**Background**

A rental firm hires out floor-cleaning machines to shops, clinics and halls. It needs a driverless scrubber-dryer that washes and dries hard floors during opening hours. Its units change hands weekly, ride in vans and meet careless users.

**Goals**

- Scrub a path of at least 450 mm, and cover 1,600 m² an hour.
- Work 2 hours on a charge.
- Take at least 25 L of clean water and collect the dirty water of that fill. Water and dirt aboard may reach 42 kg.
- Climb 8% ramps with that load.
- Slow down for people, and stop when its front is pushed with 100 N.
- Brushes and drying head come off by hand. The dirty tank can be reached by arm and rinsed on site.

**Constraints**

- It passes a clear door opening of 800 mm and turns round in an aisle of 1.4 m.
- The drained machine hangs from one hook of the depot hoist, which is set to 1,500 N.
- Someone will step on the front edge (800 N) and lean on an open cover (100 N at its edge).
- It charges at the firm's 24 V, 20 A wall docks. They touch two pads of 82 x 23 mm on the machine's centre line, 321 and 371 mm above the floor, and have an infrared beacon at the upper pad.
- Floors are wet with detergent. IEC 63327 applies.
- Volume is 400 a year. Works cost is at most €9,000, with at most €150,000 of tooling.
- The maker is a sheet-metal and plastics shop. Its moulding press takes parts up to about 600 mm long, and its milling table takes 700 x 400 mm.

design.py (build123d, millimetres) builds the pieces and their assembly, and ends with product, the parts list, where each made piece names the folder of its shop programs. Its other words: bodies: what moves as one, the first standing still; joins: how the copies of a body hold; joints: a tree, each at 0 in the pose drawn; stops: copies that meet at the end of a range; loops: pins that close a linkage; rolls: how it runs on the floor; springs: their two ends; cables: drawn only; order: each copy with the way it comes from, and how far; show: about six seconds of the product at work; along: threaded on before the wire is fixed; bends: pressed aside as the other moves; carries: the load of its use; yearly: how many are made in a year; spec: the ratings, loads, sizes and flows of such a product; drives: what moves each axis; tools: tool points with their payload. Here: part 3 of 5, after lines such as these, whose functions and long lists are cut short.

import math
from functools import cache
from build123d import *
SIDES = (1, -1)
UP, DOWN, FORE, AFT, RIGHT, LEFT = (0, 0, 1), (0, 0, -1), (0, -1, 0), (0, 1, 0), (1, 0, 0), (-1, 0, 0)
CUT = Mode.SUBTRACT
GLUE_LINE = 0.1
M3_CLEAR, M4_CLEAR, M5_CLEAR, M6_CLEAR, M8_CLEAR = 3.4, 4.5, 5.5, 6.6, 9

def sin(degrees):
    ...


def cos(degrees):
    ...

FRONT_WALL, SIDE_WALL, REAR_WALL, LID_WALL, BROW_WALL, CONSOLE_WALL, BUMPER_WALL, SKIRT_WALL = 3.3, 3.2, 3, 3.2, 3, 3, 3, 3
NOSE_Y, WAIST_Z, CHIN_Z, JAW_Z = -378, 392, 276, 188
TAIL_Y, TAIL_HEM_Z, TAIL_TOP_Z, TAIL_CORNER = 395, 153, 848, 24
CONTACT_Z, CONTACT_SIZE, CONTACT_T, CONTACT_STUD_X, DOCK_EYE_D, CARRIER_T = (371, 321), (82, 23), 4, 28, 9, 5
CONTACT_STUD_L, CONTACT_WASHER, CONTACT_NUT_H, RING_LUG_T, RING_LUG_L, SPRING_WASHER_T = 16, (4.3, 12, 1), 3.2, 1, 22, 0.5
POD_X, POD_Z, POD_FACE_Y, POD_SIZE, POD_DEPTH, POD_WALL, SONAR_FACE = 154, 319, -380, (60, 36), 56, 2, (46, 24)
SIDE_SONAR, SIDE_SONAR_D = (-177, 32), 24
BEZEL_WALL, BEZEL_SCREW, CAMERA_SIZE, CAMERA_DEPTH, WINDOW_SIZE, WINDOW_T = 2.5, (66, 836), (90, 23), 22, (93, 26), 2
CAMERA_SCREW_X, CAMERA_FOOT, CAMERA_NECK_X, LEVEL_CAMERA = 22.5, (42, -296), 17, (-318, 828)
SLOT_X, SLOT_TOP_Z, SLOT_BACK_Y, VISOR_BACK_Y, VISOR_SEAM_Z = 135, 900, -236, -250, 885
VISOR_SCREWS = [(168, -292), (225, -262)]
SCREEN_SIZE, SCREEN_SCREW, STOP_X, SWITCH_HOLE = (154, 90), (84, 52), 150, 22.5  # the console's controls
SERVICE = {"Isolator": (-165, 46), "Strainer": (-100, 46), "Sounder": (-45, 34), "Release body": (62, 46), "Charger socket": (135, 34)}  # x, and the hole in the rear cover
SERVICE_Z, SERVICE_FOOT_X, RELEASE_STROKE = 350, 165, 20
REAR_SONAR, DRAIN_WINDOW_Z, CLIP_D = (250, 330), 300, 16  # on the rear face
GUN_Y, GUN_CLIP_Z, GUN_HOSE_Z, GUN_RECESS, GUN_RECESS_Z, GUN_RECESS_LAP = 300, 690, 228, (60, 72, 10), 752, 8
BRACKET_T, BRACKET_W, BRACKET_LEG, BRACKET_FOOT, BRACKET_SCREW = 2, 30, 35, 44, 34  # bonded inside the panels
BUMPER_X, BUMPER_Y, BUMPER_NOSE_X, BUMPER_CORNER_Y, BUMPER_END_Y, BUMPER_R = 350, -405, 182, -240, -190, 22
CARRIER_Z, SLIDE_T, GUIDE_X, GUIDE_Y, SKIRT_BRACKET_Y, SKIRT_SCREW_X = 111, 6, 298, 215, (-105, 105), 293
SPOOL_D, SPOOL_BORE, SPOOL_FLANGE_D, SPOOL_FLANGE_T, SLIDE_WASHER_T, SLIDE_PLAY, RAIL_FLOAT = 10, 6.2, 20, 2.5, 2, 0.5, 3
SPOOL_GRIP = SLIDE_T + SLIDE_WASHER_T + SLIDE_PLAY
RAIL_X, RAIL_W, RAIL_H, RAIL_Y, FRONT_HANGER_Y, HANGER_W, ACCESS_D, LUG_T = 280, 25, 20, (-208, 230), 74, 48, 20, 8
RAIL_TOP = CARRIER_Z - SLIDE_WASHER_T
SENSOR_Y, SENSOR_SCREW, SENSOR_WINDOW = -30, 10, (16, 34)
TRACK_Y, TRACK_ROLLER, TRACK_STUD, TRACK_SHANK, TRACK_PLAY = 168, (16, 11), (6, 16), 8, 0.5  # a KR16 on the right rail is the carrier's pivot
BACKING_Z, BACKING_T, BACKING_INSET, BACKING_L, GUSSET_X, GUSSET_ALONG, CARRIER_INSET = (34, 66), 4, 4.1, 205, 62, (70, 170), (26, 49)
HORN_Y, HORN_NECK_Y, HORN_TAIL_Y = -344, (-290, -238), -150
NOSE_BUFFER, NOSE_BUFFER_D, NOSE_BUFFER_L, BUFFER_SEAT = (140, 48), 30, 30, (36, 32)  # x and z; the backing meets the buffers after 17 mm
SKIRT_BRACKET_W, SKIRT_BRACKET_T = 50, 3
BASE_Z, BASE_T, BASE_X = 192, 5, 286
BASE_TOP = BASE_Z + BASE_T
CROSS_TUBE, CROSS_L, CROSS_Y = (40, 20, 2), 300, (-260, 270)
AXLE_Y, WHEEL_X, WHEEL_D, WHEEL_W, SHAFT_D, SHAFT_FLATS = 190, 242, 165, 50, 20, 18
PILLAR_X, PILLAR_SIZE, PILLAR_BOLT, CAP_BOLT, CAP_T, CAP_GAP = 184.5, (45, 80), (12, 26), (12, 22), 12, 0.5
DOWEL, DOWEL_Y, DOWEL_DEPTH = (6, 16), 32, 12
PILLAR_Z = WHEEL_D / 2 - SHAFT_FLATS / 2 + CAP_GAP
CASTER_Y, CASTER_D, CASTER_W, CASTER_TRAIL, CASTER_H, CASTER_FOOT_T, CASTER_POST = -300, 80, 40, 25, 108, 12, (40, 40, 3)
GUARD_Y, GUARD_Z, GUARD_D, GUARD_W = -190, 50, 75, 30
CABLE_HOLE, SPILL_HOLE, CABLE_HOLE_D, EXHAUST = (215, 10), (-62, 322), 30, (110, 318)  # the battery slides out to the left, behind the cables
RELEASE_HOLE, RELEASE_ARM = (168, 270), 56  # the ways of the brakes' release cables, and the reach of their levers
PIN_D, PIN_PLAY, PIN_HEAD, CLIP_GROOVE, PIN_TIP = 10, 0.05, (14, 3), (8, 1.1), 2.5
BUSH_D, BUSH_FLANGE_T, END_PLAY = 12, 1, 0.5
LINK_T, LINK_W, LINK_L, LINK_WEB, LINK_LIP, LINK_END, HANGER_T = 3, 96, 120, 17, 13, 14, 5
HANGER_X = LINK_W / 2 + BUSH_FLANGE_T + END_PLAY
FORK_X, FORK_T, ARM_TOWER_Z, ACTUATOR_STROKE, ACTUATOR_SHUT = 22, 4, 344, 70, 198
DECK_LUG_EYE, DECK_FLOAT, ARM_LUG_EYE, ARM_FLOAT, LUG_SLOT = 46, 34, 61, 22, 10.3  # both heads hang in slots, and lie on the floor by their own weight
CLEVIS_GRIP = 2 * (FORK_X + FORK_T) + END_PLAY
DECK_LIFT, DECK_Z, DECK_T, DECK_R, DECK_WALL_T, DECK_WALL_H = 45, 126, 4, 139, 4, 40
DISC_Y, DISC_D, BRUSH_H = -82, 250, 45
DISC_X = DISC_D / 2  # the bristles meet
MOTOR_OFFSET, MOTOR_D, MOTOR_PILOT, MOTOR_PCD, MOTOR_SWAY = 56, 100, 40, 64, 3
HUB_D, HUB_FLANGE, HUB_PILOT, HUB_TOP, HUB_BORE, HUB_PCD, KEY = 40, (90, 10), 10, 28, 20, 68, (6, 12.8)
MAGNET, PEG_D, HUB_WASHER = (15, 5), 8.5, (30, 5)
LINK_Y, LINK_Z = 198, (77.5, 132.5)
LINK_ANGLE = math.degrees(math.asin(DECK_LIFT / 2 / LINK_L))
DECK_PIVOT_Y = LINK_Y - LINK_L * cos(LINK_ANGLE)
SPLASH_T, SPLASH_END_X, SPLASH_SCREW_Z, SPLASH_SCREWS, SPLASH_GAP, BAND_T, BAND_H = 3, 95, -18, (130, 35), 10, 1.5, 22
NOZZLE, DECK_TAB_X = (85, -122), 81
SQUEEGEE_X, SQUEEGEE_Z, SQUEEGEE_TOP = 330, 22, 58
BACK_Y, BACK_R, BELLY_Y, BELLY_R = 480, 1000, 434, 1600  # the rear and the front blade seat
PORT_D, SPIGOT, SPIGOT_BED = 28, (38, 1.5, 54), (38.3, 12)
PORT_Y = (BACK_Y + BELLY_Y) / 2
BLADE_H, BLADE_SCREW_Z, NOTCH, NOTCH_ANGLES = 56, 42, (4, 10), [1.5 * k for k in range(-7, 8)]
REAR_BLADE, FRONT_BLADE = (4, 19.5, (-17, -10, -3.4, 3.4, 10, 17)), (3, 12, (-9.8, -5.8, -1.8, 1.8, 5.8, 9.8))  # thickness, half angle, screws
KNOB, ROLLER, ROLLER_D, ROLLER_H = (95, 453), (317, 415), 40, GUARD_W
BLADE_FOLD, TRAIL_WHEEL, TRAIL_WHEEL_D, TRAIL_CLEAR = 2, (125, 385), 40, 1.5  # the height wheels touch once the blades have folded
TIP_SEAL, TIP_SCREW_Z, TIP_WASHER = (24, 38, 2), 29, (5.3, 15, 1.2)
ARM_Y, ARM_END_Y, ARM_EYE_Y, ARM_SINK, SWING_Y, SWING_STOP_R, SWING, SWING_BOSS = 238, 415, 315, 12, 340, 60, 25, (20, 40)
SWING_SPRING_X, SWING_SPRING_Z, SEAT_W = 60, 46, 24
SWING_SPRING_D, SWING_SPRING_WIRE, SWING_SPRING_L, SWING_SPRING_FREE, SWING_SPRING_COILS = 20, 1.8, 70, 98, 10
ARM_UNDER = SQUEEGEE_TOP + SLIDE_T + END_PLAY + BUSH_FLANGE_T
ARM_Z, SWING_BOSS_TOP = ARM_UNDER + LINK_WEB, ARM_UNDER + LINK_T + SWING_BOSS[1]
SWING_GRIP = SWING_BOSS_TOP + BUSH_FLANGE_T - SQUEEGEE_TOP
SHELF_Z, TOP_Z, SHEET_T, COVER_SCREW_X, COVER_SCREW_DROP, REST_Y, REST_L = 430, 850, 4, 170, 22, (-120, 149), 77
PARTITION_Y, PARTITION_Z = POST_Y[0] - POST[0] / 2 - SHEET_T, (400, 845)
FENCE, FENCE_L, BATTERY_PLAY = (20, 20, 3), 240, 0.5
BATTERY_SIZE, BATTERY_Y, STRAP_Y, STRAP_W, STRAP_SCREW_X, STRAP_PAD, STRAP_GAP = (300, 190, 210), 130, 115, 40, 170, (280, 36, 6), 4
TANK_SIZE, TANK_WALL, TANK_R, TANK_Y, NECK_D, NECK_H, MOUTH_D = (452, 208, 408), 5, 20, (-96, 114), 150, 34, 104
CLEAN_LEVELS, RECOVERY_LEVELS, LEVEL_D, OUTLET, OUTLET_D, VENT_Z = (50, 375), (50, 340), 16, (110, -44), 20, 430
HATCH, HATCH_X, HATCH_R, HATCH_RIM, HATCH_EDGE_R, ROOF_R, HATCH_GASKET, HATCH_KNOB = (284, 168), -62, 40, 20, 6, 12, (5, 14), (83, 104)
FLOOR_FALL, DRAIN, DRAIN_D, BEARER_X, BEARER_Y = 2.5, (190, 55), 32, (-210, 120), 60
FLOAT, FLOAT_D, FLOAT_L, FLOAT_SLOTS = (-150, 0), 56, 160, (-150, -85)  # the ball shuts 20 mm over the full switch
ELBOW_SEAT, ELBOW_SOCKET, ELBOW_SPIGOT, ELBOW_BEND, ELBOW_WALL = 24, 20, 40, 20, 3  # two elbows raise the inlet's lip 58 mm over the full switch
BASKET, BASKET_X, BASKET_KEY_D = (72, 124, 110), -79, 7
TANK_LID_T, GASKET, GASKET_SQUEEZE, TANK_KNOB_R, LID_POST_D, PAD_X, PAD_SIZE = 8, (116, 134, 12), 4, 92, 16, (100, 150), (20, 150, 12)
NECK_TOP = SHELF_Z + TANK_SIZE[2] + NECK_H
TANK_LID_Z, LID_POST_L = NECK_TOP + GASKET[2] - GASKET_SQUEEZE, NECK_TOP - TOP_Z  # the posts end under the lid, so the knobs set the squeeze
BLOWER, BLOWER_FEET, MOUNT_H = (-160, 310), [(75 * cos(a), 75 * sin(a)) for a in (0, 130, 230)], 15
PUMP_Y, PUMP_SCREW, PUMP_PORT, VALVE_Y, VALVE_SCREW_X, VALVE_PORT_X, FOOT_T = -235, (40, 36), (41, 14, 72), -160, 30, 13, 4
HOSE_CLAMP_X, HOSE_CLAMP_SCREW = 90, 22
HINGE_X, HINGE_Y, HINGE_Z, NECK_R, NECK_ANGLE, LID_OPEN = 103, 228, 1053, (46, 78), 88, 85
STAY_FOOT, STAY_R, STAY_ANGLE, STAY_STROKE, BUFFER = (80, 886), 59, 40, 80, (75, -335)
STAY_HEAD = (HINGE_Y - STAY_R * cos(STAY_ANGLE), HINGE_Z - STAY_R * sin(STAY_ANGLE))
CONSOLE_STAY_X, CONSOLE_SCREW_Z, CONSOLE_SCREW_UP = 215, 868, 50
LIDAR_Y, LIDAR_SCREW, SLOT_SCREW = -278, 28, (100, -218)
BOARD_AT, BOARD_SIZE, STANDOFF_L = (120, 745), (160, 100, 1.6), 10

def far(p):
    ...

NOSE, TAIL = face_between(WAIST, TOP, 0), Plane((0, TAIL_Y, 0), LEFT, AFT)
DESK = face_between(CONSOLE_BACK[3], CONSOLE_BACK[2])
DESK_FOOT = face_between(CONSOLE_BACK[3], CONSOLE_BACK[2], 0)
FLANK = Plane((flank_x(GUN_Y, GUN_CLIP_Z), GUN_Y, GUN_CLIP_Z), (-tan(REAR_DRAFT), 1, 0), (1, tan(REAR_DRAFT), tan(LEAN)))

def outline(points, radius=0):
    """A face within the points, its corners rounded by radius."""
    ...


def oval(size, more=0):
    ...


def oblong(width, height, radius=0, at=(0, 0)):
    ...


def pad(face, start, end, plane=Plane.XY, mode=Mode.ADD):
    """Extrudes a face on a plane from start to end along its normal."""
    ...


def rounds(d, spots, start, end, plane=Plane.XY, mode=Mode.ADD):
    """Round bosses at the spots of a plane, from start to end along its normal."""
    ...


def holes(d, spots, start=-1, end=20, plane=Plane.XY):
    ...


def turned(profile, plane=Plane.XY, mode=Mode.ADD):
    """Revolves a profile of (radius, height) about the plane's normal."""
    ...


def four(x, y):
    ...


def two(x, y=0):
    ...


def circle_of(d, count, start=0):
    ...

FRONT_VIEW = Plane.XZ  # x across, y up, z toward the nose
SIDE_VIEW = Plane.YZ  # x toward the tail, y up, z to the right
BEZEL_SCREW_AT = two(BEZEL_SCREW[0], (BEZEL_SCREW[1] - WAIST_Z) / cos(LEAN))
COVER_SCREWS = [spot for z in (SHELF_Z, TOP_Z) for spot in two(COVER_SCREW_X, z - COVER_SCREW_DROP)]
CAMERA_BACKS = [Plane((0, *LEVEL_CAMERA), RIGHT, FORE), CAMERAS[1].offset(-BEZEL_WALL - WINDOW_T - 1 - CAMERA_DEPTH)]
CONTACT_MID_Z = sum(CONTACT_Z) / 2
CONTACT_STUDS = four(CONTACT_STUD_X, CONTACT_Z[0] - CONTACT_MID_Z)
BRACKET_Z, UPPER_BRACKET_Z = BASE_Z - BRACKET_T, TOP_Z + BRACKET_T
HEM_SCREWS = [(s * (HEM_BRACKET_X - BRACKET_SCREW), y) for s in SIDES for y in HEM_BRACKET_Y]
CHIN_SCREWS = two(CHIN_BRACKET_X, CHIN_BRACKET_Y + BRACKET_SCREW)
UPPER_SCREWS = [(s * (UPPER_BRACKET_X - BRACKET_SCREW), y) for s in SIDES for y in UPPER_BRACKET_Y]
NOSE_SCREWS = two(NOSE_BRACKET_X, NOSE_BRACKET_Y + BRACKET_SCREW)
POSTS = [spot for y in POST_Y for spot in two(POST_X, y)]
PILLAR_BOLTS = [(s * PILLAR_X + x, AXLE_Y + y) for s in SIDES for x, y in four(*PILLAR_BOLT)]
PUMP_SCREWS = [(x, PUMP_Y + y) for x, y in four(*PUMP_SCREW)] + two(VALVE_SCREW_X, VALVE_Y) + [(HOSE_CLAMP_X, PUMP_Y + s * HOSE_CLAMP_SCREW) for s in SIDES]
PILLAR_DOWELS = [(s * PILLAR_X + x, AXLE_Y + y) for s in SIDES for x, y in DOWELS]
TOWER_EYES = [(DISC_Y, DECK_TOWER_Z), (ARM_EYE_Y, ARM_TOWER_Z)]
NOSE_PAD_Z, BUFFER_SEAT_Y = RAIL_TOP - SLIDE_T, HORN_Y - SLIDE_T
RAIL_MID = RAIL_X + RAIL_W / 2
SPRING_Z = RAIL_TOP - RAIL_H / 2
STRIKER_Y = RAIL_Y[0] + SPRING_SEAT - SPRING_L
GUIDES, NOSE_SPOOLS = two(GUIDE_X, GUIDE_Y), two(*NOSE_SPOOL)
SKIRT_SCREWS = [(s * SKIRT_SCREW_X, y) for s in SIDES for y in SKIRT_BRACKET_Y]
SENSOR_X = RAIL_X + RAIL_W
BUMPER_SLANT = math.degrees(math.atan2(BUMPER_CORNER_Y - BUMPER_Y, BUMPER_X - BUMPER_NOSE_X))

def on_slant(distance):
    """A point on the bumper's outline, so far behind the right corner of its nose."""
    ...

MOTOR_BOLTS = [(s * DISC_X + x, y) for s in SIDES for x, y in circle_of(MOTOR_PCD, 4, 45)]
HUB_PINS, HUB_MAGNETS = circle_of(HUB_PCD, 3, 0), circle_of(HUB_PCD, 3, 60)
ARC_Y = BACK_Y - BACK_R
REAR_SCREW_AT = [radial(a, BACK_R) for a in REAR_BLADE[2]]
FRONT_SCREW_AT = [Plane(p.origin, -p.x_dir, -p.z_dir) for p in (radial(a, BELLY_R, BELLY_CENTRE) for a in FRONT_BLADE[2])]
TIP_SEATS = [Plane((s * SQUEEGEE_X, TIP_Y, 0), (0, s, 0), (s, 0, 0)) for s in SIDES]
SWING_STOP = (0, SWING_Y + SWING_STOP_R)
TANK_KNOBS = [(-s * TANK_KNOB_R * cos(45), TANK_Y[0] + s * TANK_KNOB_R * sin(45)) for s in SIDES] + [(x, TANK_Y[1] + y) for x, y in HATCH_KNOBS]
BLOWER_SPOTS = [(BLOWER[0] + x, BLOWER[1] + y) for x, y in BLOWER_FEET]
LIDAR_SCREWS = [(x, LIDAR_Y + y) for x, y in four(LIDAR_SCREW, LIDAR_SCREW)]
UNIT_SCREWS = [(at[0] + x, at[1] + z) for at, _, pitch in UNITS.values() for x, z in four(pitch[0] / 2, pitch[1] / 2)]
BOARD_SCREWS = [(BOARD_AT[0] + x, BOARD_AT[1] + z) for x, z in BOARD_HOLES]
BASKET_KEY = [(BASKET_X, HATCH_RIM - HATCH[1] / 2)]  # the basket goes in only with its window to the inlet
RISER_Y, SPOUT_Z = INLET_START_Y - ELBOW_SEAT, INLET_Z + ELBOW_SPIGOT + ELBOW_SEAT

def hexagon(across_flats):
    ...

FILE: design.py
@cache
def nut(d, across_flats, height, collar=0):
    with BuildPart() as part:
        pad(hexagon(across_flats), 0, height)
        if collar:
            turned([(0, height), (0.47 * across_flats, height), (0.4 * across_flats, height + collar), (0, height + collar)])
        holes(d, [(0, 0)])
    return part.part


@cache
def ring(bore, outside, height):
    with BuildPart() as part:
        rounds(outside, [(0, 0)], 0, height)
        if bore:
            holes(bore, [(0, 0)], 0, height)
    return part.part


@cache
def make_e_clip():
    with BuildPart() as part:
        add(ring(CLIP_GROOVE[0], 16, 1))
        pad(oblong(10, 6.5, 0, (5, 0)), 0, 1, mode=CUT)
    return part.part


@cache
def make_bush():
    """iglidur GFM-1012-04: the flange lies on z = 0, the sleeve under it."""
    with BuildPart() as part:
        turned([(PIN_D / 2, -LINK_T), (BUSH_D / 2 - 0.3, -LINK_T), (BUSH_D / 2, 0.5 - LINK_T), (BUSH_D / 2, 0), (9, 0), (9, BUSH_FLANGE_T), (PIN_D / 2, BUSH_FLANGE_T)])
    return part.part


@cache
def shoulder_screw(length):
    """ISO 7379, 10 mm shoulder, M8: the shoulder stands on z = 0."""
    with BuildPart() as part:
        turned([(0, -13), (4, -13), (4, 0), (4.98, 0), (4.98, length), (8, length), (8, length + 6.4), (7.4, length + 7), (0, length + 7)])
        pad(hexagon(5), length + 3, length + 7, mode=CUT)
    return part.part


@cache
def star_knob(length):
    with BuildPart() as part:
        turned([(0, -length), (4, -length), (4, 0), (8, 0), (8, 10), (16, 13), (16, 22), (13, 25), (0, 25)])
        holes(9, circle_of(36, 7), 9, 26)
    return part.part


@cache
def make_thumb_screw():
    """DIN 464 M4 x 8."""
    with BuildPart() as part:
        turned([(0, -8), (2, -8), (2, 0), (4, 0), (4, 6), (8, 6), (8, 9.5), (0, 9.5)])
    return part.part


@cache
def make_eye_bolt():
    """DIN 580 M10."""
    with BuildPart() as part:
        turned([(0, -17), (5, -17), (5, 0), (12.5, 0), (12.5, 4), (9, 8), (0, 8)])
        with Locations(Plane.XZ * Pos(0, 23)):
            Torus(17.5, 5)
    return part.part


@cache
def make_dowel():
    r, length = DOWEL[0] / 2, DOWEL[1]
    with BuildPart() as part:
        turned([(0, 0), (r - 0.6, 0), (r, 0.6), (r, length - 0.6), (r - 0.6, length), (0, length)])
    return part.part


@cache
def make_track_stud():
    """Of a KR16 track roller; its shoulder stands on z = 0."""
    r, length = TRACK_STUD[0] / 2, TRACK_STUD[1]
    with BuildPart() as part:
        turned([(0, -length), (r - 0.5, -length), (r, 0.5 - length), (r, 0), (6, 0), (6, 0.5), (4, 0.5), (4, TRACK_ROLLER[1] + 0.7), (6, TRACK_ROLLER[1] + 0.7), (6, TRACK_ROLLER[1] + 1.2), (0, TRACK_ROLLER[1] + 1.2)])
        pad(hexagon(4), TRACK_ROLLER[1] - 2, TRACK_ROLLER[1] + 2, mode=CUT)
    return part.part

@cache
def make_contact_stud():
    """ISO 13918 PT M4, with its flange."""
    with BuildPart() as part:
        turned([(0, 0), (2.75, 0), (2.75, 0.8), (2, 0.8), (2, CONTACT_STUD_L), (0, CONTACT_STUD_L)])
    return part.part


@cache
def make_ring_lug():
    with BuildPart() as part:
        rounds(8, [(0, 0)], 0, RING_LUG_T)
        pad(oblong(12, 4, 0, (6, 0)), 0, RING_LUG_T)
        rounds(6, [(0, 3)], 9, RING_LUG_L, Plane.YZ)
        holes(CONTACT_WASHER[0], [(0, 0)])
    return part.part


@cache
def make_key():
    with BuildPart() as part:
        pad(oval((25, KEY[0])), 0, KEY[0])
    return part.part


# ---- Bought units, to their outside sizes

WHEEL_HUB = WHEEL_X - PILLAR_X  # from the pillar's middle to the tyre's


@cache
def make_hub_stator():
    """Shaft, brake and stator; the wheel's middle is at z = 0, its outside toward +z. The brake's release lever and cable stop point along +x."""
    inner = -WHEEL_W / 2
    with BuildPart() as part:
        rounds(SHAFT_D, [(0, 0)], -WHEEL_HUB - 27, inner)
        for s in SIDES:  # the flats end in shoulders on both sides of the pillar
            pad(oblong(30, 4, 0, (0, s * (SHAFT_FLATS / 2 + 2))), -WHEEL_HUB - PILLAR_SIZE[0] / 2 - 0.2, inner, mode=CUT)
        turned([(0, inner - 9.5), (36, inner - 9.5), (36, inner - 0.5), (29.95, inner - 0.5), (29.95, inner + 5.5), (57, inner + 5.5), (57, 15), (0, 15)])
        pad(Pos(RELEASE_ARM - 10, 0) * oval((36, 16)), inner - 8, inner - 2)
        rounds(8, [(RELEASE_ARM, 0)], -WHEEL_HUB, inner - 8)
        holes(11, [(0, 0)], -100, inner - 15)
    return part.part


@cache
def make_hub_rotor():
    r, w = WHEEL_D / 2, WHEEL_W / 2
    with BuildPart() as part:
        turned([(30, -w), (r, -w), (r, w), (62, w), (58, w - 3), (24, w - 3), (22, w), (0, w), (0, 15.5), (57.5, 15.5), (57.5, 5 - w), (30, 5 - w)])
        fillet(part.edges().filter_by(GeomType.CIRCLE).group_by(SortBy.RADIUS)[-1], 8)
    return part.part


@cache
def make_caster_stem():
    with BuildPart() as part:
        turned([(0, -17), (7.95, -17), (7.95, -9), (28, -9), (28, -3), (20, 0), (6, 0), (6, 15), (0, 15)])
    return part.part


def fork(width, height, trail, reach):
    """Two legs and an axle under a crown at z = 0."""
    for s in SIDES:
        leg = outline([(-reach, 0), (trail - reach / 2.5, -height - reach / 2.5), (trail + reach / 2.5, -height - reach / 2.5), (reach, 0)])
        pad(leg, s * (width / 2 + 2) - 1.25, s * (width / 2 + 2) + 1.25, Plane.YZ)
    rounds(reach / 2.5 - 0.05, [(trail, -height)], -width / 2 - 5, width / 2 + 5, Plane.YZ)


@cache
def make_caster_fork():
    with BuildPart() as part:
        fork(CASTER_W, CASTER_H - 17 - CASTER_D / 2, CASTER_TRAIL, 20)
        rounds(62, [(0, 0)], 0, 7.9)
        holes(16, [(0, 0)], 0, 8)
    return part.part


@cache
def wheel(d, width, bore, crown):
    with BuildPart() as part:
        rounds(d, [(0, 0)], -width / 2, width / 2)
        fillet(part.edges().filter_by(GeomType.CIRCLE), crown)
        holes(bore, [(0, 0)], -width, width)
    return part.part


TRAIL_CROWN_Z, TRAIL_STEM = TRAIL_WHEEL_D + 4, 28


@cache
def make_trail_fork():
    with BuildPart() as part:
        fork(16, TRAIL_CROWN_Z - TRAIL_WHEEL_D / 2, 0, 12.5)
        pad(oblong(22.5, 25), 0, 3)
        rounds(8, [(0, 0)], 3, TRAIL_STEM)
    return part.part


GEARBOX_H, MOTOR_TOP = 42, 170


@cache
def make_gearmotor_case():
    """Stands on z = 0 with its output at the origin."""
    with BuildPart() as part:
        pad(Pos(20, 0) * oval((124, 84)), 0, GEARBOX_H)
        turned([(0, 0), (52, 0), (52, GEARBOX_H), (MOTOR_D / 2, GEARBOX_H + 2), (MOTOR_D / 2, MOTOR_TOP - 24), (51, MOTOR_TOP - 24), (51, MOTOR_TOP - 5), (46, MOTOR_TOP), (9, MOTOR_TOP), (9, MOTOR_TOP + 10), (0, MOTOR_TOP + 10)], Plane((MOTOR_OFFSET, 0, 0)))
        rounds(MOTOR_PILOT, [(0, 0)], -3, 0)
        holes(25.1, [(0, 0)], -3, 30)
        holes(6, circle_of(MOTOR_PCD, 4, 45), 0, 15)
    return part.part


HUB_Z = DECK_LIFT + BRUSH_H
SHAFT_SHOULDER = HUB_Z + HUB_TOP - DECK_Z - DECK_T
SHAFT_END = SHAFT_SHOULDER - HUB_TOP - HUB_PILOT + 1
KEY_Z, KEY_SEAT = SHAFT_SHOULDER - 17, 6.5


@cache
def make_gearmotor_shaft():
    with BuildPart() as part:
        turned([(4, SHAFT_END), (HUB_BORE / 2 - 1, SHAFT_END), (HUB_BORE / 2 - 0.01, SHAFT_END + 1), (HUB_BORE / 2 - 0.01, SHAFT_SHOULDER), (12.5, SHAFT_SHOULDER), (12.5, 29.9), (0, 29.9), (0, SHAFT_END + 20), (4, SHAFT_END + 20)])
        pad(Pos(0, KEY_Z) * Rot(0, 0, 90) * oval((25, KEY[0])), KEY_SEAT, 12, Plane.YZ, CUT)
    return part.part


@cache
def make_brush():
    """The nozzle drips into a lipped cup, from whose outer wall the water runs down inside the bristles."""
    r = DISC_D / 2
    with BuildPart() as part:
        turned([(HUB_D / 2 + 0.2, 0), (r - 5, 0), (r - 5, -15), (r, -25), (r, -BRUSH_H), (76, -BRUSH_H), (78, -15), (HUB_D / 2 + 0.2, -15)])
        turned([(48, 0), (66, 0), (66, -2), (72, -2), (72, -9), (48, -9)], mode=CUT)
        holes(8, circle_of(136.4, 6), -16, -8)
        holes(PEG_D + 0.4, HUB_PINS, -10, 0)
        add([Solid.make_cone(PEG_D / 2, 7, 2.5, Plane((*spot, -2.5))) for spot in HUB_PINS], mode=CUT)  # lead the pegs in
    return part.part


ACTUATOR_L = 152


@cache
def make_actuator_case():
    """Hangs from its eye at the origin."""
    with BuildPart() as part:
        rounds(20, [(0, 0)], END_PLAY - FORK_X, FORK_X - END_PLAY, Plane.YZ)
        pad(oblong(24, 16), -14, 0)
        pad(Pos(0, 18) * Rot(0, 0, 90) * oval((76, 40)), -44, -14)
        rounds(32, [(0, 0)], -ACTUATOR_L, -44)
        rounds(36, [(0, 37)], -116, -44)
        holes(20.1, [(0, 0)], -ACTUATOR_L, -40)
        holes(PIN_D + 0.05, [(0, 0)], -30, 30, Plane.YZ)
    return part.part


@cache
def make_actuator_rod():
    with BuildPart() as part:
        rounds(20, [(0, 0)], END_PLAY - FORK_X, FORK_X - END_PLAY, Plane.YZ)
        turned([(0, 0), (7, 0), (7, 14), (10, 17), (10, ACTUATOR_SHUT - 43), (0, ACTUATOR_SHUT - 43)])
        holes(PIN_D + 0.05, [(0, 0)], -30, 30, Plane.YZ)
    return part.part


def stay_length(opened):
    angle = STAY_ANGLE - opened
    return math.dist(STAY_FOOT, (HINGE_Y - STAY_R * cos(angle), HINGE_Z - STAY_R * sin(angle)))


STAY_L, STAY_TRAVEL, STAY_EYE_T = stay_length(0), stay_length(LID_OPEN) - stay_length(0), 8  # 11 mm of the stroke stay unused with the lid shut
STAY_FLOOR, STAY_PISTON = 26, 10


def stay_eye():
    rounds(18, [(0, 0)], -STAY_EYE_T / 2, STAY_EYE_T / 2, Plane.YZ)
    holes(SPOOL_D + 0.05, [(0, 0)], -5, 5, Plane.YZ)


@cache
def make_stay_tube():
    gland = STAY_FLOOR + STAY_PISTON + STAY_STROKE
    with BuildPart() as part:
        turned([(0, 6), (2.9, 6), (2.9, 20), (7.5, 23), (7.5, gland + 8), (2.55, gland + 8), (2.55, gland), (5.55, gland), (5.55, STAY_FLOOR), (0, STAY_FLOOR)])
        stay_eye()
    return part.part


@cache
def make_stay_rod():
    end = STAY_FLOOR + STAY_STROKE - STAY_TRAVEL - STAY_L
    with BuildPart() as part:
        turned([(0, end), (5.5, end), (5.5, end + STAY_PISTON), (2.5, end + STAY_PISTON), (2.5, -6), (0, -6)])
        stay_eye()
    return part.part


BUFFER_H = 43.4


@cache
def make_lid_buffer():
    with BuildPart() as part:
        turned([(3, 0), (10, 0), (7, BUFFER_H), (0, BUFFER_H), (0, 12), (3, 12)])
    return part.part


@cache
def make_nose_buffer():
    with BuildPart() as part:
        turned([(0, -20), (4, -20), (4, 0), (NOSE_BUFFER_D / 2, 0), (NOSE_BUFFER_D / 2, NOSE_BUFFER_L), (0, NOSE_BUFFER_L)])
        fillet(part.edges().group_by(Axis.Z)[-1], 2)
    return part.part


@cache
def make_rubber_mount():
    with BuildPart() as part:
        turned([(0, -6), (2, -6), (2, 0), (7.5, 0), (7.5, MOUNT_H), (2, MOUNT_H), (2, MOUNT_H - 6), (0, MOUNT_H - 6)])
    return part.part


BATTERY_POLES, BATTERY_DATA_X = two(100, -60), -55


@cache
def make_battery():
    with BuildPart() as part:
        pad(oblong(*BATTERY_SIZE[:2], 8), 0, BATTERY_SIZE[2])
        fillet(part.edges().group_by(Axis.Z)[-1], 3)
        for x in (*(x for x, _ in BATTERY_POLES), BATTERY_DATA_X):
            pad(oblong(30, 22, 3, (x, 160)), BATTERY_SIZE[1] / 2, BATTERY_SIZE[1] / 2 + 12, Plane.XZ)
    return part.part


@cache
def cased_unit(size, pitch, fins=0):
    """An electrical unit on a flanged base, with its sockets along the lower edge."""
    with BuildPart() as part:
        pad(oblong(pitch[0] + 14, size[1], 3), 0, SHEET_T)
        pad(oblong(*size[:2], 4), 0, size[2])
        for k in range(fins):
            pad(oblong(3, size[1] + 2, 0, ((k - (fins - 1) / 2) * 10, 0)), size[2] - 6, size[2], mode=CUT)
        pad(oblong(size[0] - 16, 12, 0, (0, -size[1] / 2)), 10, 24)
        holes(M4_CLEAR, four(pitch[0] / 2, pitch[1] / 2), 0, SHEET_T)
    return part.part


BLOWER_TOP = 175


@cache
def make_blower():
    with BuildPart() as part:
        turned([(0, 0), (46, 0), (46, 70), (65, 76), (65, 140), (24, 150), (16, 150), (16, BLOWER_TOP), (14, BLOWER_TOP), (14, 130), (0, 130)])
        for x, y in BLOWER_FEET:
            pad(Rot(0, 0, math.degrees(math.atan2(y, x))) * Pos(58, 0) * oval((52, 18)), 0, 4)
        holes(M4_CLEAR, BLOWER_FEET, 0, 4)
        rounds(36, [(35, 110)], 0, 90, Plane.YZ)
        holes(30, [(35, 110)], 58, 90, Plane.YZ)
    return part.part


@cache
def make_exhaust_filter():
    with BuildPart() as part:
        turned([(18.3, 0), (27, 0), (27, 50), (0, 50), (0, 40), (18.3, 40)])
    return part.part


def tank_seal(d, wall=TANK_WALL):
    """The sleeve of a push-in fitting, from its tip to its flange: a bead springs out behind the wall."""
    return [(d / 2 - 1, -wall - 5), (d / 2 + 0.5, -wall - 1), (d / 2 + 0.5, -wall - 0.2), (d / 2, -wall - 0.2), (d / 2, 0)]


FLOAT_ELBOW = (42, 60)  # its reach and height


@cache
def make_float_valve():
    """Ball cage under z = 0, elbow over it."""
    with BuildPart() as part:
        turned([(0, -FLOAT_L), (27, -FLOAT_L), *tank_seal(FLOAT_D, TANK_LID_T), (35, 0), (35, 4), (22, 6), (22, FLOAT_ELBOW[1] + 24), (0, FLOAT_ELBOW[1] + 24)])
        rounds(32, [(0, FLOAT_ELBOW[1])], -FLOAT_ELBOW[0], 0, Plane.XZ)
        holes(32, [(0, 0)], 5 - FLOAT_L, FLOAT_ELBOW[1] + 16)
        holes(28, [(0, FLOAT_ELBOW[1])], -FLOAT_ELBOW[0], 0, Plane.XZ)
        for angle in (0, 60, 120):
            pad(Rot(0, 0, angle) * oblong(60, 10), *FLOAT_SLOTS, mode=CUT)
    return part.part


@cache
def make_inlet_elbow():
    """Its socket opens toward +z, its spigot points along +x."""
    with BuildPart() as part:
        with BuildLine(Plane.XZ) as path:
            FilletPolyline((0, ELBOW_SEAT), (0, 0), (ELBOW_SPIGOT, 0), radius=ELBOW_BEND)
        with BuildSketch(Plane.XY.offset(ELBOW_SEAT)):
            Circle(SPIGOT[0] / 2)
            Circle(SPIGOT[0] / 2 - ELBOW_WALL, mode=CUT)
        sweep(path=path.line)
        r, mouth = SPIGOT[0] / 2, ELBOW_SEAT + ELBOW_SOCKET
        turned([(r - 1, ELBOW_SEAT - 2), (r + ELBOW_WALL, ELBOW_SEAT - 2), (r + ELBOW_WALL, mouth), (r + 1, mouth), (r - 0.04, mouth - 2), (r - 0.04, ELBOW_SEAT), (r - 1, ELBOW_SEAT)])
    return part.part


@cache
def make_debris_basket():
    width, length, depth = BASKET
    with BuildPart() as part:
        pad(oblong(width, length, 8), -depth, 0)
        pad(oblong(width, HATCH[1] - 2 * HATCH_RIM + 8, 4), 0, 1.5)
        rounds(BASKET_KEY_D, [(0, BASKET_KEY[0][1])], -20, 0)
        pad(oblong(width - 1.6, length - 1.6, 7.2), 0.8 - depth, 2, mode=CUT)
        holes(SPIGOT[0] + 4, [(RISER_Y - TANK_Y[1], SPOUT_Z - NECK_TOP)], 0, width, Plane.YZ)
        holes(6, [(20 * i, 20 * j) for i in (-1, 0, 1) for j in range(-2, 3)], -depth, 1 - depth)
        holes(6, [(20 * j, 20 * k - depth) for j in range(-2, 3) for k in (1, 2)], -width, width, Plane.YZ)
    return part.part


@cache
def grommet(bore, hole, grip):
    with BuildPart() as part:
        r = hole / 2
        turned([(bore / 2, 3), (r + 4, 3), (r + 4, 0), (r, 0), (r, -grip), (r + 1.5, -grip), (r - 1, -grip - 4), (bore / 2, -grip - 4)])
    return part.part


@cache
def make_level_switch():
    with BuildPart() as part:
        turned([(0, -50), (7, -50), *tank_seal(LEVEL_D), (0, 0)])
        pad(hexagon(22), 0, 8)
    return part.part


@cache
def make_tank_outlet():
    with BuildPart() as part:
        turned([(6, -10), *tank_seal(OUTLET_D), (15, 0), (15, 14), (5, 16), (5, 32), (3, 32), (3, 10), (6, 10)])
    return part.part


@cache
def make_drain_outlet():
    with BuildPart() as part:
        turned([(10, -10), *tank_seal(DRAIN_D), (20, 0), (20, 55), (12.5, 58), (12.5, 85), (10, 85)])
        for angle in (0, 90):  # notches let the last of the water in
            pad(Rot(0, 0, angle) * oblong(40, 8), -10, -TANK_WALL, mode=CUT)
    return part.part


@cache
def make_drain_plug():
    with BuildPart() as part:
        turned([(0, -36), (12.5, -36), (12.5, -14), (15, -14), (15, -10), (CLIP_D / 2, -10), (CLIP_D / 2, 10), (15, 10), (15, 24), (0, 26)])
    return part.part


CLIP_OUT, CLIP_T = 17, 1.5


@cache
def make_tool_clip():
    """Stands on z = 0 and holds a shank that runs along y."""
    with BuildPart() as part:
        pad(oblong(30, 18, 3), 0, CLIP_T)
        for s in SIDES:
            pad(oblong(CLIP_T, 18, 0, (4 * s, 0)), 0, CLIP_OUT - 6)
        rounds(CLIP_D + 2 * CLIP_T, [(0, CLIP_OUT)], -9, 9, Plane.XZ)
        holes(CLIP_D, [(0, CLIP_OUT)], -9, 9, Plane.XZ)
        pad(oblong(CLIP_D - 1.2, 20), CLIP_OUT, CLIP_OUT + 12, mode=CUT)
    return part.part


@cache
def make_rinse_gun():
    with BuildPart() as part:
        turned([(0, -80), (8, -80), (8, -52), (6, -50), (6, -12), (CLIP_D / 2, -10), (CLIP_D / 2, 30), (0, 30)])
        pad(outline([(-20, 30), (18, 30), (24, 40), (24, 88), (14, 94), (-20, 94)], 4), -11, 11, Plane.YZ)
    return part.part


@cache
def make_feed_pump():
    with BuildPart() as part:
        pad(oblong(2 * PUMP_SCREW[0] + 16, 2 * PUMP_SCREW[1] + 14, 4), 0, FOOT_T)
        rounds(50, [(0, 27)], -62, 20, Plane.YZ)
        pad(oblong(42, 56, 5, (PUMP_PORT[0], 0)), FOOT_T, 58)
        rounds(8, [(PUMP_PORT[0], s * PUMP_PORT[1]) for s in SIDES], 58, PUMP_PORT[2])
        rounds(8, [(0, GUN_HOSE_Z - BASE_TOP)], 60, PUMP_PORT[2], Plane.YZ)
        holes(M4_CLEAR, four(*PUMP_SCREW), 0, FOOT_T)
    return part.part


@cache
def make_solenoid_valve():
    with BuildPart() as part:
        pad(oblong(2 * VALVE_SCREW_X + 14, 24, 3), 0, FOOT_T)
        pad(oblong(42, 28, 3), 0, 58)
        rounds(8, [(0, 0), *two(VALVE_PORT_X)], 58, PUMP_PORT[2])
        holes(M4_CLEAR, two(VALVE_SCREW_X), 0, FOOT_T)
    return part.part


@cache
def make_hose_clamp():
    """Takes a pull on the rinse hose."""
    with BuildPart() as part:
        pad(oblong(16, 2 * HOSE_CLAMP_SCREW + 12, 3), 0, FOOT_T)
        pad(oblong(16, 26, 2), 0, GUN_HOSE_Z - BASE_TOP + 12)
        holes(8, [(0, GUN_HOSE_Z - BASE_TOP)], -10, 10, Plane.YZ)
        holes(M4_CLEAR, [(0, s * HOSE_CLAMP_SCREW) for s in SIDES], 0, FOOT_T)
    return part.part


@cache
def make_nozzle():
    with BuildPart() as part:
        turned([(2, -10), (5, -10), (5, 0), (8, 0), (8, 6), (4, 6), (4, 22), (2, 22)])
    return part.part


@cache
def make_lidar():
    with BuildPart() as part:
        pad(oblong(68, 68, 8), 0, 16)
        turned([(0, 16), (30, 16), (30, 36), (27, 39), (0, 39)])
        holes(3, four(LIDAR_SCREW, LIDAR_SCREW), 0, 8)
    return part.part


@cache
def make_depth_camera():
    with BuildPart() as part:
        pad(oval(CAMERA_SIZE), 0, CAMERA_DEPTH)
        holes(13, two(32), CAMERA_DEPTH - 2, CAMERA_DEPTH)
        holes(8, two(11), CAMERA_DEPTH - 2, CAMERA_DEPTH)
        holes(3, two(CAMERA_SCREW_X), 0, 8)
    return part.part


@cache
def make_pod_sonar():
    with BuildPart() as part:
        pad(oval(SONAR_FACE, 2.5), -14, 0)
        pad(oval(SONAR_FACE), 0, POD_WALL + 1)
        chamfer(part.edges().group_by(Axis.Z)[-1], 0.8)
    return part.part


@cache
def make_side_sonar():
    with BuildPart() as part:
        turned([(0, -20), (SIDE_SONAR_D / 2, -20), (SIDE_SONAR_D / 2, 1.5), (9, 1.5), (8, 0.5), (0, 0.5)])
    return part.part


@cache
def led_bar(length):
    with BuildPart() as part:
        pad(oblong(length, 5), 0, 3)
    return part.part


@cache
def make_bumper_sensor():
    with BuildPart() as part:
        pad(oblong(32, RAIL_H, 2), 0, 14)
        holes(M4_CLEAR, two(SENSOR_SCREW), 0, 14)
    return part.part


@cache
def make_touch_screen():
    with BuildPart() as part:
        pad(oblong(2 * SCREEN_SCREW[0] + 12, 2 * SCREEN_SCREW[1] + 12, 5), 0, 9)
        pad(oblong(*SCREEN_SIZE), 8.5, 9, mode=CUT)
        pad(oblong(*SCREEN_SIZE, 4), -28, 0)
        holes(3, four(*SCREEN_SCREW), 0, 7)
    return part.part


def panel_switch(head, depth=50):
    with BuildPart() as part:
        turned([(0, -depth), (10, -depth), (10, -16), (11, -16), (11, 0), *head, (0, head[-1][1])])
    return part.part


@cache
def make_stop_button():
    return panel_switch([(15, 0), (15, 8), (9, 10), (9, 18), (20, 18), (20, 25), (14, 30)])


@cache
def make_isolator():
    with BuildPart() as part:
        add(panel_switch([(20, 0), (20, 6), (10, 10)]))
        pad(oblong(8, 40, 3), 9, 26)
    return part.part


STRAINER_BARB_X, SOUNDER_DEPTH, SOCKET_DEPTH, RELEASE_FERRULE = 5.5, 25, 30, (5, -58)


@cache
def make_strainer():
    """Its bowl and its shut-off lever stand outside the rear cover."""
    with BuildPart() as part:
        add(panel_switch([(20, 0), (20, 16), (17, 18), (16, 40), (13, 43)], 34))
        rounds(8, two(STRAINER_BARB_X), -50, -34)
        pad(oblong(6, 14, 2, (0, 14)), 16, 30)
    return part.part


@cache
def make_sounder():
    with BuildPart() as part:
        add(panel_switch([(14.5, 0), (14.5, 8), (12, 10)], SOUNDER_DEPTH))
        holes(2, circle_of(12, 6), 8, 10)
    return part.part


@cache
def make_charger_socket():
    """With its cap on."""
    return panel_switch([(14, 0), (14, 4), (13, 4), (13, 16), (11, 18)], SOCKET_DEPTH)


RELEASE_COLLAR = (-40, -34)


@cache
def make_release_body():
    """The sheaths of both brake cables end in its ferrules; its switch opens as soon as the handle is pulled."""
    with BuildPart() as part:
        add(panel_switch([(15, 0), (15, 5), (12, 7)]))
        rounds(7, two(RELEASE_FERRULE[0]), RELEASE_FERRULE[1], -50)
        holes(8.1, [(0, 0)], RELEASE_COLLAR[0], 8)
        holes(12.1, [(0, 0)], RELEASE_COLLAR[0], RELEASE_COLLAR[1] + RELEASE_STROKE)
    return part.part


@cache
def make_release_handle():
    with BuildPart() as part:
        rounds(12, [(0, 0)], *RELEASE_COLLAR)
        rounds(8, [(0, 0)], RELEASE_COLLAR[1], 22)
        pad(oval((40, 12)), 22, 34)
        fillet(part.edges().group_by(Axis.Z)[-1], 3)
    return part.part


# ---- Where the copies stand

def facing(at, way, across=None):
    return Location(Plane(origin=at, x_dir=across, z_dir=way))


def opposite(plane):
    """The place of the other hand of a piece that stands on the plane."""
    return facing(*(far(tuple(v)) for v in (plane.origin, plane.z_dir, -plane.x_dir)))


def upright(x, thickness, y, z):
    """A pair of plates in side view, their inner faces at -x and +x."""
    return [Location(SIDE_VIEW.offset(side)) * Pos(y, z) for side in (x, -x - thickness)]


def sideways(x, y, z, way=1, across=UP):
    """A pair at +x and -x that face outward, or with way = -1 inward."""
    return [facing((s * x, y, z), (s * way, 0, 0), across) for s in SIDES]


def on(plane, spots, height=0, way=1):
    """Copies at spots of a plane, facing along its normal or against it."""
    return [Location(plane) * Pos(*spot, height) * Rot(0, 0 if way > 0 else 180, 0) for spot in spots]


def outward(spots, z):
    """Copies whose x points to the nearer side of the robot."""
    return [Pos(x, y, z) * Rot(0, 0, 0 if x > 0 else 180) for x, y in spots]


def flipped(plane, thickness):
    """A flat piece on the plane, and the same piece turned over for the other side."""
    return [Location(plane.offset(-thickness)), Location(plane) * Rot(0, 180, 0)]


def along(plane, a, b):
    """A pair of bars behind a plane, from a to b and mirrored."""
    return [Location(plane) * Pos(s * (a[0] + b[0]) / 2, (a[1] + b[1]) / 2) * Rot(0, 0, math.degrees(math.atan2(b[1] - a[1], s * (b[0] - a[0])))) * Rot(180, 0, 0) for s in SIDES]


FLOOR, HERE = Plane.XY, [Location()]
DECK = Plane((0, DISC_Y, DECK_Z))
ARCS, BELLY = Plane((0, ARC_Y, 0)), Plane((0, BELLY_Y - BELLY_R, 0))
PARTITION = FRONT_VIEW.offset(-PARTITION_Y)
CHEST = FRONT_VIEW.offset(-NOSE_Y - FRONT_WALL - GLUE_LINE)
WAISTBAND = Plane((0, NOSE_Y, WAIST_Z), RIGHT, FORE)
LAMP_PROUD = 0.4
DISCS = outward(two(DISC_X, DISC_Y), 0)
MOTORS = [disc * Pos(0, 0, DECK_Z + DECK_T) for disc in DISCS]
HUBS = [disc * Pos(0, 0, HUB_Z) for disc in DISCS]
TANKS = [Plane((0, y, SHELF_Z)) for y in TANK_Y]
DECK_PIVOTS = [(DECK_PIVOT_Y, z + DECK_LIFT / 2) for z in LINK_Z]
LINK_PIVOTS = [*((LINK_Y, z) for z in LINK_Z), *DECK_PIVOTS, (ARM_Y, ARM_Z)]
PIVOTS = [(LINK_W / 2, *pivot) for pivot in LINK_PIVOTS] + [(HINGE_X, HINGE_Y, HINGE_Z)]
ROD_EYES = [(DISC_Y, DECK_Z + DECK_T + DECK_LUG_EYE), (ARM_EYE_Y, ARM_UNDER + LINK_T + ARM_LUG_EYE)]
CLEVISES = TOWER_EYES + ROD_EYES
STAY_X = HINGE_X + SPOOL_GRIP / 2
STAY_WAY = (0, STAY_HEAD[0] - STAY_FOOT[0], STAY_HEAD[1] - STAY_FOOT[1])
STAY_ENDS = [facing((HINGE_X, *end), RIGHT) for end in (STAY_FOOT, STAY_HEAD)]
SPOOLS = on(FLOOR, GUIDES, RAIL_TOP) + on(FLOOR, [SWING_STOP], ARM_UNDER, -1) + STAY_ENDS
TRAIL_SPOTS = two(*TRAIL_WHEEL)
SWING_AXIS, TRACK_SPOT = [(0, SWING_Y)], (GUIDE_X, TRACK_Y)
ARM_PEGS, YOKE_PEGS = ([facing((s * SWING_SPRING_X, y, SWING_SPRING_Z), way) for s in SIDES] for y, way in ((SWING_Y - SWING_SPRING_L, AFT), (SWING_Y, FORE)))
GUSSETS = [Pos(s * x, y) * Rot(0, 0, 90 + s * angle) * Rot(90, 0, 0) for (x, y), angle in (((GUSSET_X, BUMPER_Y), 0), *((on_slant(far_back), BUMPER_SLANT) for far_back in GUSSET_ALONG)) for s in SIDES]
SPLASH_OUT = DECK_R + SPLASH_T + BAND_T
GUN = Plane(FLANK.offset(CLIP_OUT + GLUE_LINE).origin, FLANK.z_dir, FLANK.y_dir)
DRAIN_PLUG = (DRAIN[0], TAIL_Y + CLIP_OUT + GLUE_LINE, 760)
STOP_BUTTON, SERVED = Location(DESK) * Pos(STOP_X, 0), on(TAIL, [(-x, SERVICE_Z) for x, _ in SERVICE.values()], -REAR_WALL)
EXHAUST_Z = BASE_Z - 26
SLOT_ROOF = SLOT_TOP_Z + 2
TRAIL_Z = TRAIL_CLEAR + TRAIL_WHEEL_D / 2
STUDS = [(x, CONTACT_MID_Z + z) for x, z in CONTACT_STUDS]
LUG_SEAT = CARRIER_T + CONTACT_WASHER[2] + CONTACT_NUT_H  # each lug is clamped between two nuts, with no plastic in the joint
PODS = [Location(FRONT_VIEW) * Pos(s * POD_X, POD_Z, -POD_FACE_Y) * Rot(0, 0, 90 - 90 * s) for s in SIDES]

SCREWS = {f"Screw M{d}x{length}": (standard, d, length) for standard, sizes in (
    ("ISO7380", ((3, 8), (4, 6), (4, 8), (4, 10), (5, 12), (5, 16), (6, 10), (8, 12), (8, 16))), ("ISO4762", ((4, 20), (5, 6), (5, 8), (6, 16), (6, 25), (8, 10), (8, 20)))) for d, length in sizes}
# All steel screws are A2-70, and are fitted with a medium-strength threadlocker; the axle caps are tightened to 5 N m.
FIXINGS = {  # what a set of screws holds: (screw, places)
    "pillars": ("Screw M8x20", on(FLOOR, PILLAR_BOLTS, BASE_TOP)),
    "axle caps": ("Screw M6x25", on(FLOOR, [(s * PILLAR_X + x, AXLE_Y + y) for s in SIDES for x, y in four(*CAP_BOLT)], PILLAR_Z - CAP_GAP - CAP_T, -1)),
    "gearmotors": ("Screw M6x16", on(DECK, MOTOR_BOLTS, 0, -1)),
    "hubs": ("Screw M8x16", on(FLOOR, two(DISC_X, DISC_Y), HUB_Z - HUB_PILOT - HUB_WASHER[1], -1)),
    "brush pegs": ("Screw M5x8", [hub * facing((*spot, 0), DOWN) for hub in HUBS for spot in HUB_PINS]),
    "splash skirts": ("Screw M4x10", [facing((s * SPLASH_SCREWS[0], DISC_Y + k * SPLASH_OUT, DECK_Z + SPLASH_SCREW_Z), (0, k, 0)) for s in SIDES for k in SIDES]
                      + [at for k in SIDES for at in sideways(DISC_X + SPLASH_OUT, DISC_Y + k * SPLASH_SCREWS[1], DECK_Z + SPLASH_SCREW_Z)]),
    "bumper guides": ("Screw M6x25", [spool * Pos(0, 0, SPOOL_GRIP + SPOOL_FLANGE_T) for spool in SPOOLS[:2]]),
    "nose spools": ("Screw M6x16", on(FLOOR, NOSE_SPOOLS, CARRIER_Z - SPOOL_GRIP - SPOOL_FLANGE_T, -1)),
    "swing stop": ("Screw M6x25", [SPOOLS[2] * Pos(0, 0, SPOOL_GRIP + SPOOL_FLANGE_T)]),
    "stay foot": ("Screw M6x25", [SPOOLS[3] * Pos(0, 0, SPOOL_GRIP + SPOOL_FLANGE_T)]),
    "stay head": ("Screw M6x25", [SPOOLS[4] * Pos(0, 0, SPOOL_GRIP + SPOOL_FLANGE_T)]),
    "striker pegs": ("Screw M5x6", [facing((s * RAIL_MID, STRIKER_Y, SPRING_Z), AFT) for s in SIDES]),

    "arm pegs": ("Screw M8x10", ARM_PEGS),
    "yoke pegs": ("Screw M8x10", YOKE_PEGS),
    "bumper sensors": ("Screw M4x20", [at for k in SIDES for at in sideways(SENSOR_X + 14, SENSOR_Y + k * SENSOR_SCREW, SPRING_Z)]),
    "side skirts": ("Thumb screw", on(FLOOR, SKIRT_SCREWS, CARRIER_Z + SLIDE_T + SKIRT_BRACKET_T)),
    "rear blade": ("Screw M5x16", [Location(ARCS) * at for seat in REAR_SCREW_AT for at in on(seat, [(0, BLADE_SCREW_Z)], REAR_BLADE[0] + BAND_T)]),
    "front blade": ("Screw M5x16", [Location(ARCS) * at for seat in FRONT_SCREW_AT for at in on(seat, [(0, BLADE_SCREW_Z)], FRONT_BLADE[0] + BAND_T)]),
    "tip seals": ("Screw M5x12", [Location(ARCS) * at for seat in TIP_SEATS for at in on(seat, [(0, TIP_SCREW_Z)], TIP_SEAL[2] + TIP_WASHER[2])]),
    "battery": ("Screw M5x8", on(FLOOR, two(STRAP_SCREW_X, STRAP_Y), BASE_TOP + BRACKET_T)),
    "pump and valve": ("Screw M4x8", on(FLOOR, PUMP_SCREWS, BASE_TOP + FOOT_T)),
    "post feet": ("Screw M8x20", on(FLOOR, POSTS, BASE_Z, -1)),
    "post heads": ("Screw M8x12", on(FLOOR, POSTS, TOP_Z)),
    "electrics": ("Screw M4x8", on(PARTITION, UNIT_SCREWS, SHEET_T)),
    "board": ("Screw M3x8", on(PARTITION, BOARD_SCREWS, STANDOFF_L - SHEET_T + BOARD_SIZE[2])),
    "blower": ("Screw M4x8", on(FLOOR, BLOWER_SPOTS, SHELF_Z + MOUNT_H + 4)),
    "lidar": ("Screw M3x8", on(FLOOR, LIDAR_SCREWS, TOP_Z - SHEET_T, -1)),
    "side panels": ("Screw M4x6", on(FLOOR, UPPER_SCREWS, UPPER_BRACKET_Z) + on(FLOOR, HEM_SCREWS, BRACKET_Z, -1)),
    "front shell": ("Screw M4x6", on(FLOOR, NOSE_SCREWS, UPPER_BRACKET_Z) + on(FLOOR, CHIN_SCREWS, BRACKET_Z, -1)),
    "upper camera": ("Screw M3x8", on(CAMERA_BACKS[0], two(CAMERA_SCREW_X), -BRACKET_T, -1)),
    "lower camera": ("Screw M3x8", on(CAMERA_BACKS[1], two(CAMERA_SCREW_X), -BRACKET_T, -1)),
    "camera bracket": ("Screw M4x6", on(FLOOR, two(*CAMERA_FOOT), TOP_Z - SHEET_T - BRACKET_T, -1)),
    "slot liner": ("Screw M4x6", on(FLOOR, two(*SLOT_SCREW), TOP_Z + BRACKET_T)),
    "buffers": ("Screw M6x10", on(FLOOR, two(*BUFFER), SLOT_ROOF, -1)),
    "rear cover": ("Screw M4x8", on(TAIL, COVER_SCREWS)),
    "console": ("Screw M4x8", on(TAIL, two(CONSOLE_STAY_X, CONSOLE_SCREW_Z)) + on(DESK_FOOT, two(CONSOLE_STAY_X, CONSOLE_SCREW_UP))),
    "screen": ("Screw M3x8", on(DESK, four(*SCREEN_SCREW), -CONSOLE_WALL, -1)),
    "visors": ("Tapping screw", on(FLOOR, [(s * x, y) for s in SIDES for x, y in VISOR_SCREWS], TOP_Z - SHEET_T, -1)),
    "bezel": ("Tapping screw", on(NOSE, BEZEL_SCREW_AT, -FRONT_WALL - GLUE_LINE / 2, -1)),
}

AT = {
    "Base plate": [Pos(0, 0, BASE_Z)],
    "Cross tube": [Location(SIDE_VIEW.offset(-CROSS_L / 2)) * Pos(y, BASE_Z - CROSS_TUBE[1] / 2) for y in CROSS_Y],
    "Caster post": [Pos(0, CASTER_Y, CASTER_H + CASTER_FOOT_T)],
    "Caster foot": [Pos(0, CASTER_Y, CASTER_H)],
    "Link hanger": upright(HANGER_X, HANGER_T, LINK_Y, BASE_Z),
    "Deck tower": upright(FORK_X, FORK_T, DISC_Y, BASE_TOP),
    "Actuator tower": upright(FORK_X, FORK_T, ARM_EYE_Y, BASE_TOP),
    "Rail hanger": [at for y in (FRONT_HANGER_Y, LINK_Y) for at in upright(RAIL_X - LUG_T, LUG_T, y, BASE_Z)],
    "Nose horn": upright(CROSS_L / 2, LUG_T, 0, 0),
    "Nose pad": flipped(FLOOR.offset(RAIL_TOP), SLIDE_T),
    "Buffer seat": on(FRONT_VIEW, two(*NOSE_BUFFER), -HORN_Y),
    "Nose buffer": on(FRONT_VIEW, two(*NOSE_BUFFER), -BUFFER_SEAT_Y),
    "Guard lug": upright(RAIL_X - LUG_T, LUG_T, GUARD_Y, GUARD_Z),
    "Right rail": [Pos(RAIL_MID, 0, SPRING_Z)],
    "Left rail": [Pos(-RAIL_MID, 0, SPRING_Z)],
    "Fence": [Pos(0, BATTERY_Y + s * (BATTERY_SIZE[1] / 2 + BATTERY_PLAY), BASE_TOP) * Rot(0, 0, 90 - 90 * s) for s in SIDES] + [Pos(0, TANK_Y[1] + TANK_SIZE[1] / 2 + 0.5, SHELF_Z)],
    "Axle pillar": on(FLOOR, two(PILLAR_X, AXLE_Y), PILLAR_Z),
    "Dowel": on(FLOOR, PILLAR_DOWELS, BASE_TOP - DOWEL[1]),
    "Axle cap": on(FLOOR, two(PILLAR_X, AXLE_Y), PILLAR_Z - CAP_GAP - CAP_T),
    "Hub stator": sideways(WHEEL_X, AXLE_Y, WHEEL_D / 2, across=AFT),
    "Drive wheel": sideways(WHEEL_X, AXLE_Y, WHEEL_D / 2, across=AFT),
    "Caster stem": [Pos(0, CASTER_Y, CASTER_H)],
    "Caster fork": [Pos(0, CASTER_Y, CASTER_H - 17)],
    "Caster wheel": [facing((0, CASTER_Y + CASTER_TRAIL, CASTER_D / 2), RIGHT)],
    "Axle screw": sideways(RAIL_X, GUARD_Y, GUARD_Z) + on(FLOOR, two(*ROLLER), SQUEEGEE_TOP),
    "Guard wheel": sideways(RAIL_X + GUARD_W / 2, GUARD_Y, GUARD_Z),
    "Deck plate": [Location(DECK)],
    "Deck wall": [Location(DECK) * Rot(0, 0, angle) for angle in (0, 180)],
    "Deck rib": upright(HANGER_X, HANGER_T, DISC_Y, DECK_Z),
    "Deck eye": on(FRONT_VIEW, two(DECK_TAB_X, DECK_Z + 14), DECK_R - DISC_Y),
    "Deck lug": upright(FORK_X, FORK_T, DISC_Y, DECK_Z + DECK_T),
    "Arm lug": upright(FORK_X, FORK_T, ARM_EYE_Y, ARM_UNDER + LINK_T),
    "Arm seat": on(FRONT_VIEW, [(0, SWING_SPRING_Z)], SWING_SPRING_L - SWING_Y),
    "Yoke seat": on(FRONT_VIEW, two(SWING_SPRING_X, SWING_SPRING_Z), -SWING_Y - SLIDE_T),
    "Swing boss": on(FLOOR, SWING_AXIS, ARM_UNDER + LINK_T),
    "Swing pin": on(FLOOR, SWING_AXIS, SQUEEGEE_TOP, -1),
    "Swing spring": ARM_PEGS,
    "Splash skirt": [Location(DECK) * Rot(0, 0, angle) for angle in (0, 180)],
    "Splash band": [Location(DECK) * Rot(0, 0, angle) for angle in (0, 180)],
    "Gearmotor case": MOTORS,
    "Gearmotor shaft": MOTORS,
    "Key": [motor * facing((KEY_SEAT, 0, KEY_Z), RIGHT, UP) for motor in MOTORS],
    "Brush hub": HUBS,
    "Magnet": [hub * Pos(*spot) for hub in HUBS for spot in HUB_MAGNETS],
    "Hub washer": [hub * Pos(0, 0, -HUB_PILOT - HUB_WASHER[1]) for hub in HUBS],
    "Brush": HUBS,
    "Nozzle": on(FLOOR, two(*NOZZLE), DECK_Z + DECK_T),
    "Deck link": [Pos(0, LINK_Y, z) * Rot(-LINK_ANGLE, 0, 0) * Rot(0, 0, 180) for z in LINK_Z],
    "Bush": [at for x, y, z in PIVOTS for at in sideways(x, y, z)] + on(FLOOR, SWING_AXIS, ARM_UNDER, -1) + on(FLOOR, SWING_AXIS, SWING_BOSS_TOP),
    "Pivot pin": [at for x, y, z in PIVOTS for at in sideways(x + BUSH_FLANGE_T + END_PLAY + HANGER_T, y, z)],
    "Clevis pin": [facing((FORK_X + FORK_T, y, z), RIGHT) for y, z in CLEVISES],
    "E-clip": [at for (x, y, z), gap in zip(PIVOTS, (UP, UP, UP, UP, AFT, FORE)) for at in sideways(x - LINK_T - END_PLAY - 0.05, y, z, -1, gap)]
              + [facing((FORK_X + FORK_T - CLEVIS_GRIP - 0.05, y, z), LEFT, FORE) for y, z in CLEVISES] + [facing((0, SWING_Y, SQUEEGEE_TOP + SWING_GRIP + 0.05), UP, FORE)],
    "Actuator case": [Pos(0, *eye) * Rot(0, 0, angle) for eye, angle in zip(TOWER_EYES, (0, 180))],
    "Actuator rod": [Pos(0, y, z) for y, z in ROD_EYES],
    "Squeegee arm": [Pos(0, ARM_Y, ARM_Z)],
    "Swing yoke": [Pos(0, SWING_Y, SQUEEGEE_TOP)],
    "Guide spool": SPOOLS,
    "Slide washer": on(FLOOR, GUIDES, RAIL_TOP),
    "Nose spool": on(FLOOR, NOSE_SPOOLS, CARRIER_Z, -1),
    "Nose washer": on(FLOOR, NOSE_SPOOLS, RAIL_TOP),
    "Track stud": on(FLOOR, [TRACK_SPOT], RAIL_TOP),
    "Track roller": on(FLOOR, [TRACK_SPOT], RAIL_TOP + 0.6),
    "Lock nut": on(FLOOR, [SWING_STOP], ARM_UNDER + LINK_T) + [facing((HINGE_X - LINK_T, *end), LEFT) for end in (STAY_FOOT, STAY_HEAD)],
    "Return spring": [facing((s * RAIL_MID, STRIKER_Y, SPRING_Z), AFT) for s in SIDES],
    "Squeegee body": [Location(ARCS)],
    "Rear blade": [Location(ARCS)],
    "Rear band": [Location(ARCS)],
    "Front blade": [Location(BELLY)],
    "Front band": [Location(BELLY)],
    "Tip seal": [Location(ARCS) * Location(seat) for seat in TIP_SEATS],
    "Tip washer": [Location(ARCS) * at for seat in TIP_SEATS for at in on(seat, [(0, TIP_SCREW_Z)], TIP_SEAL[2])],
    "Hose spigot": [Pos(0, PORT_Y, SQUEEGEE_TOP - SPIGOT_BED[1]), Pos(*EXHAUST, EXHAUST_Z)],
    "Trail fork": on(FLOOR, TRAIL_SPOTS, TRAIL_CLEAR + TRAIL_CROWN_Z),
    "Trail wheel": [facing((x, y, TRAIL_Z), RIGHT) for x, y in TRAIL_SPOTS],
    "Height nut": on(FLOOR, TRAIL_SPOTS, SQUEEGEE_TOP, -1) + on(FLOOR, TRAIL_SPOTS, SQUEEGEE_TOP + SLIDE_T),
    "End roller": on(FLOOR, two(*ROLLER), SQUEEGEE_TOP + ROLLER_H / 2),
    "Star knob": on(FLOOR, two(*KNOB), SQUEEGEE_TOP + SLIDE_T),
    "Tank knob": on(FLOOR, TANK_KNOBS, TANK_LID_Z + TANK_LID_T),
    "Bumper carrier": [Pos(0, 0, CARRIER_Z)],
    "Bumper backing": HERE,
    "Bumper rib": [Pos(0, 0, BACKING_Z[1])],
    "Bumper gusset": GUSSETS,
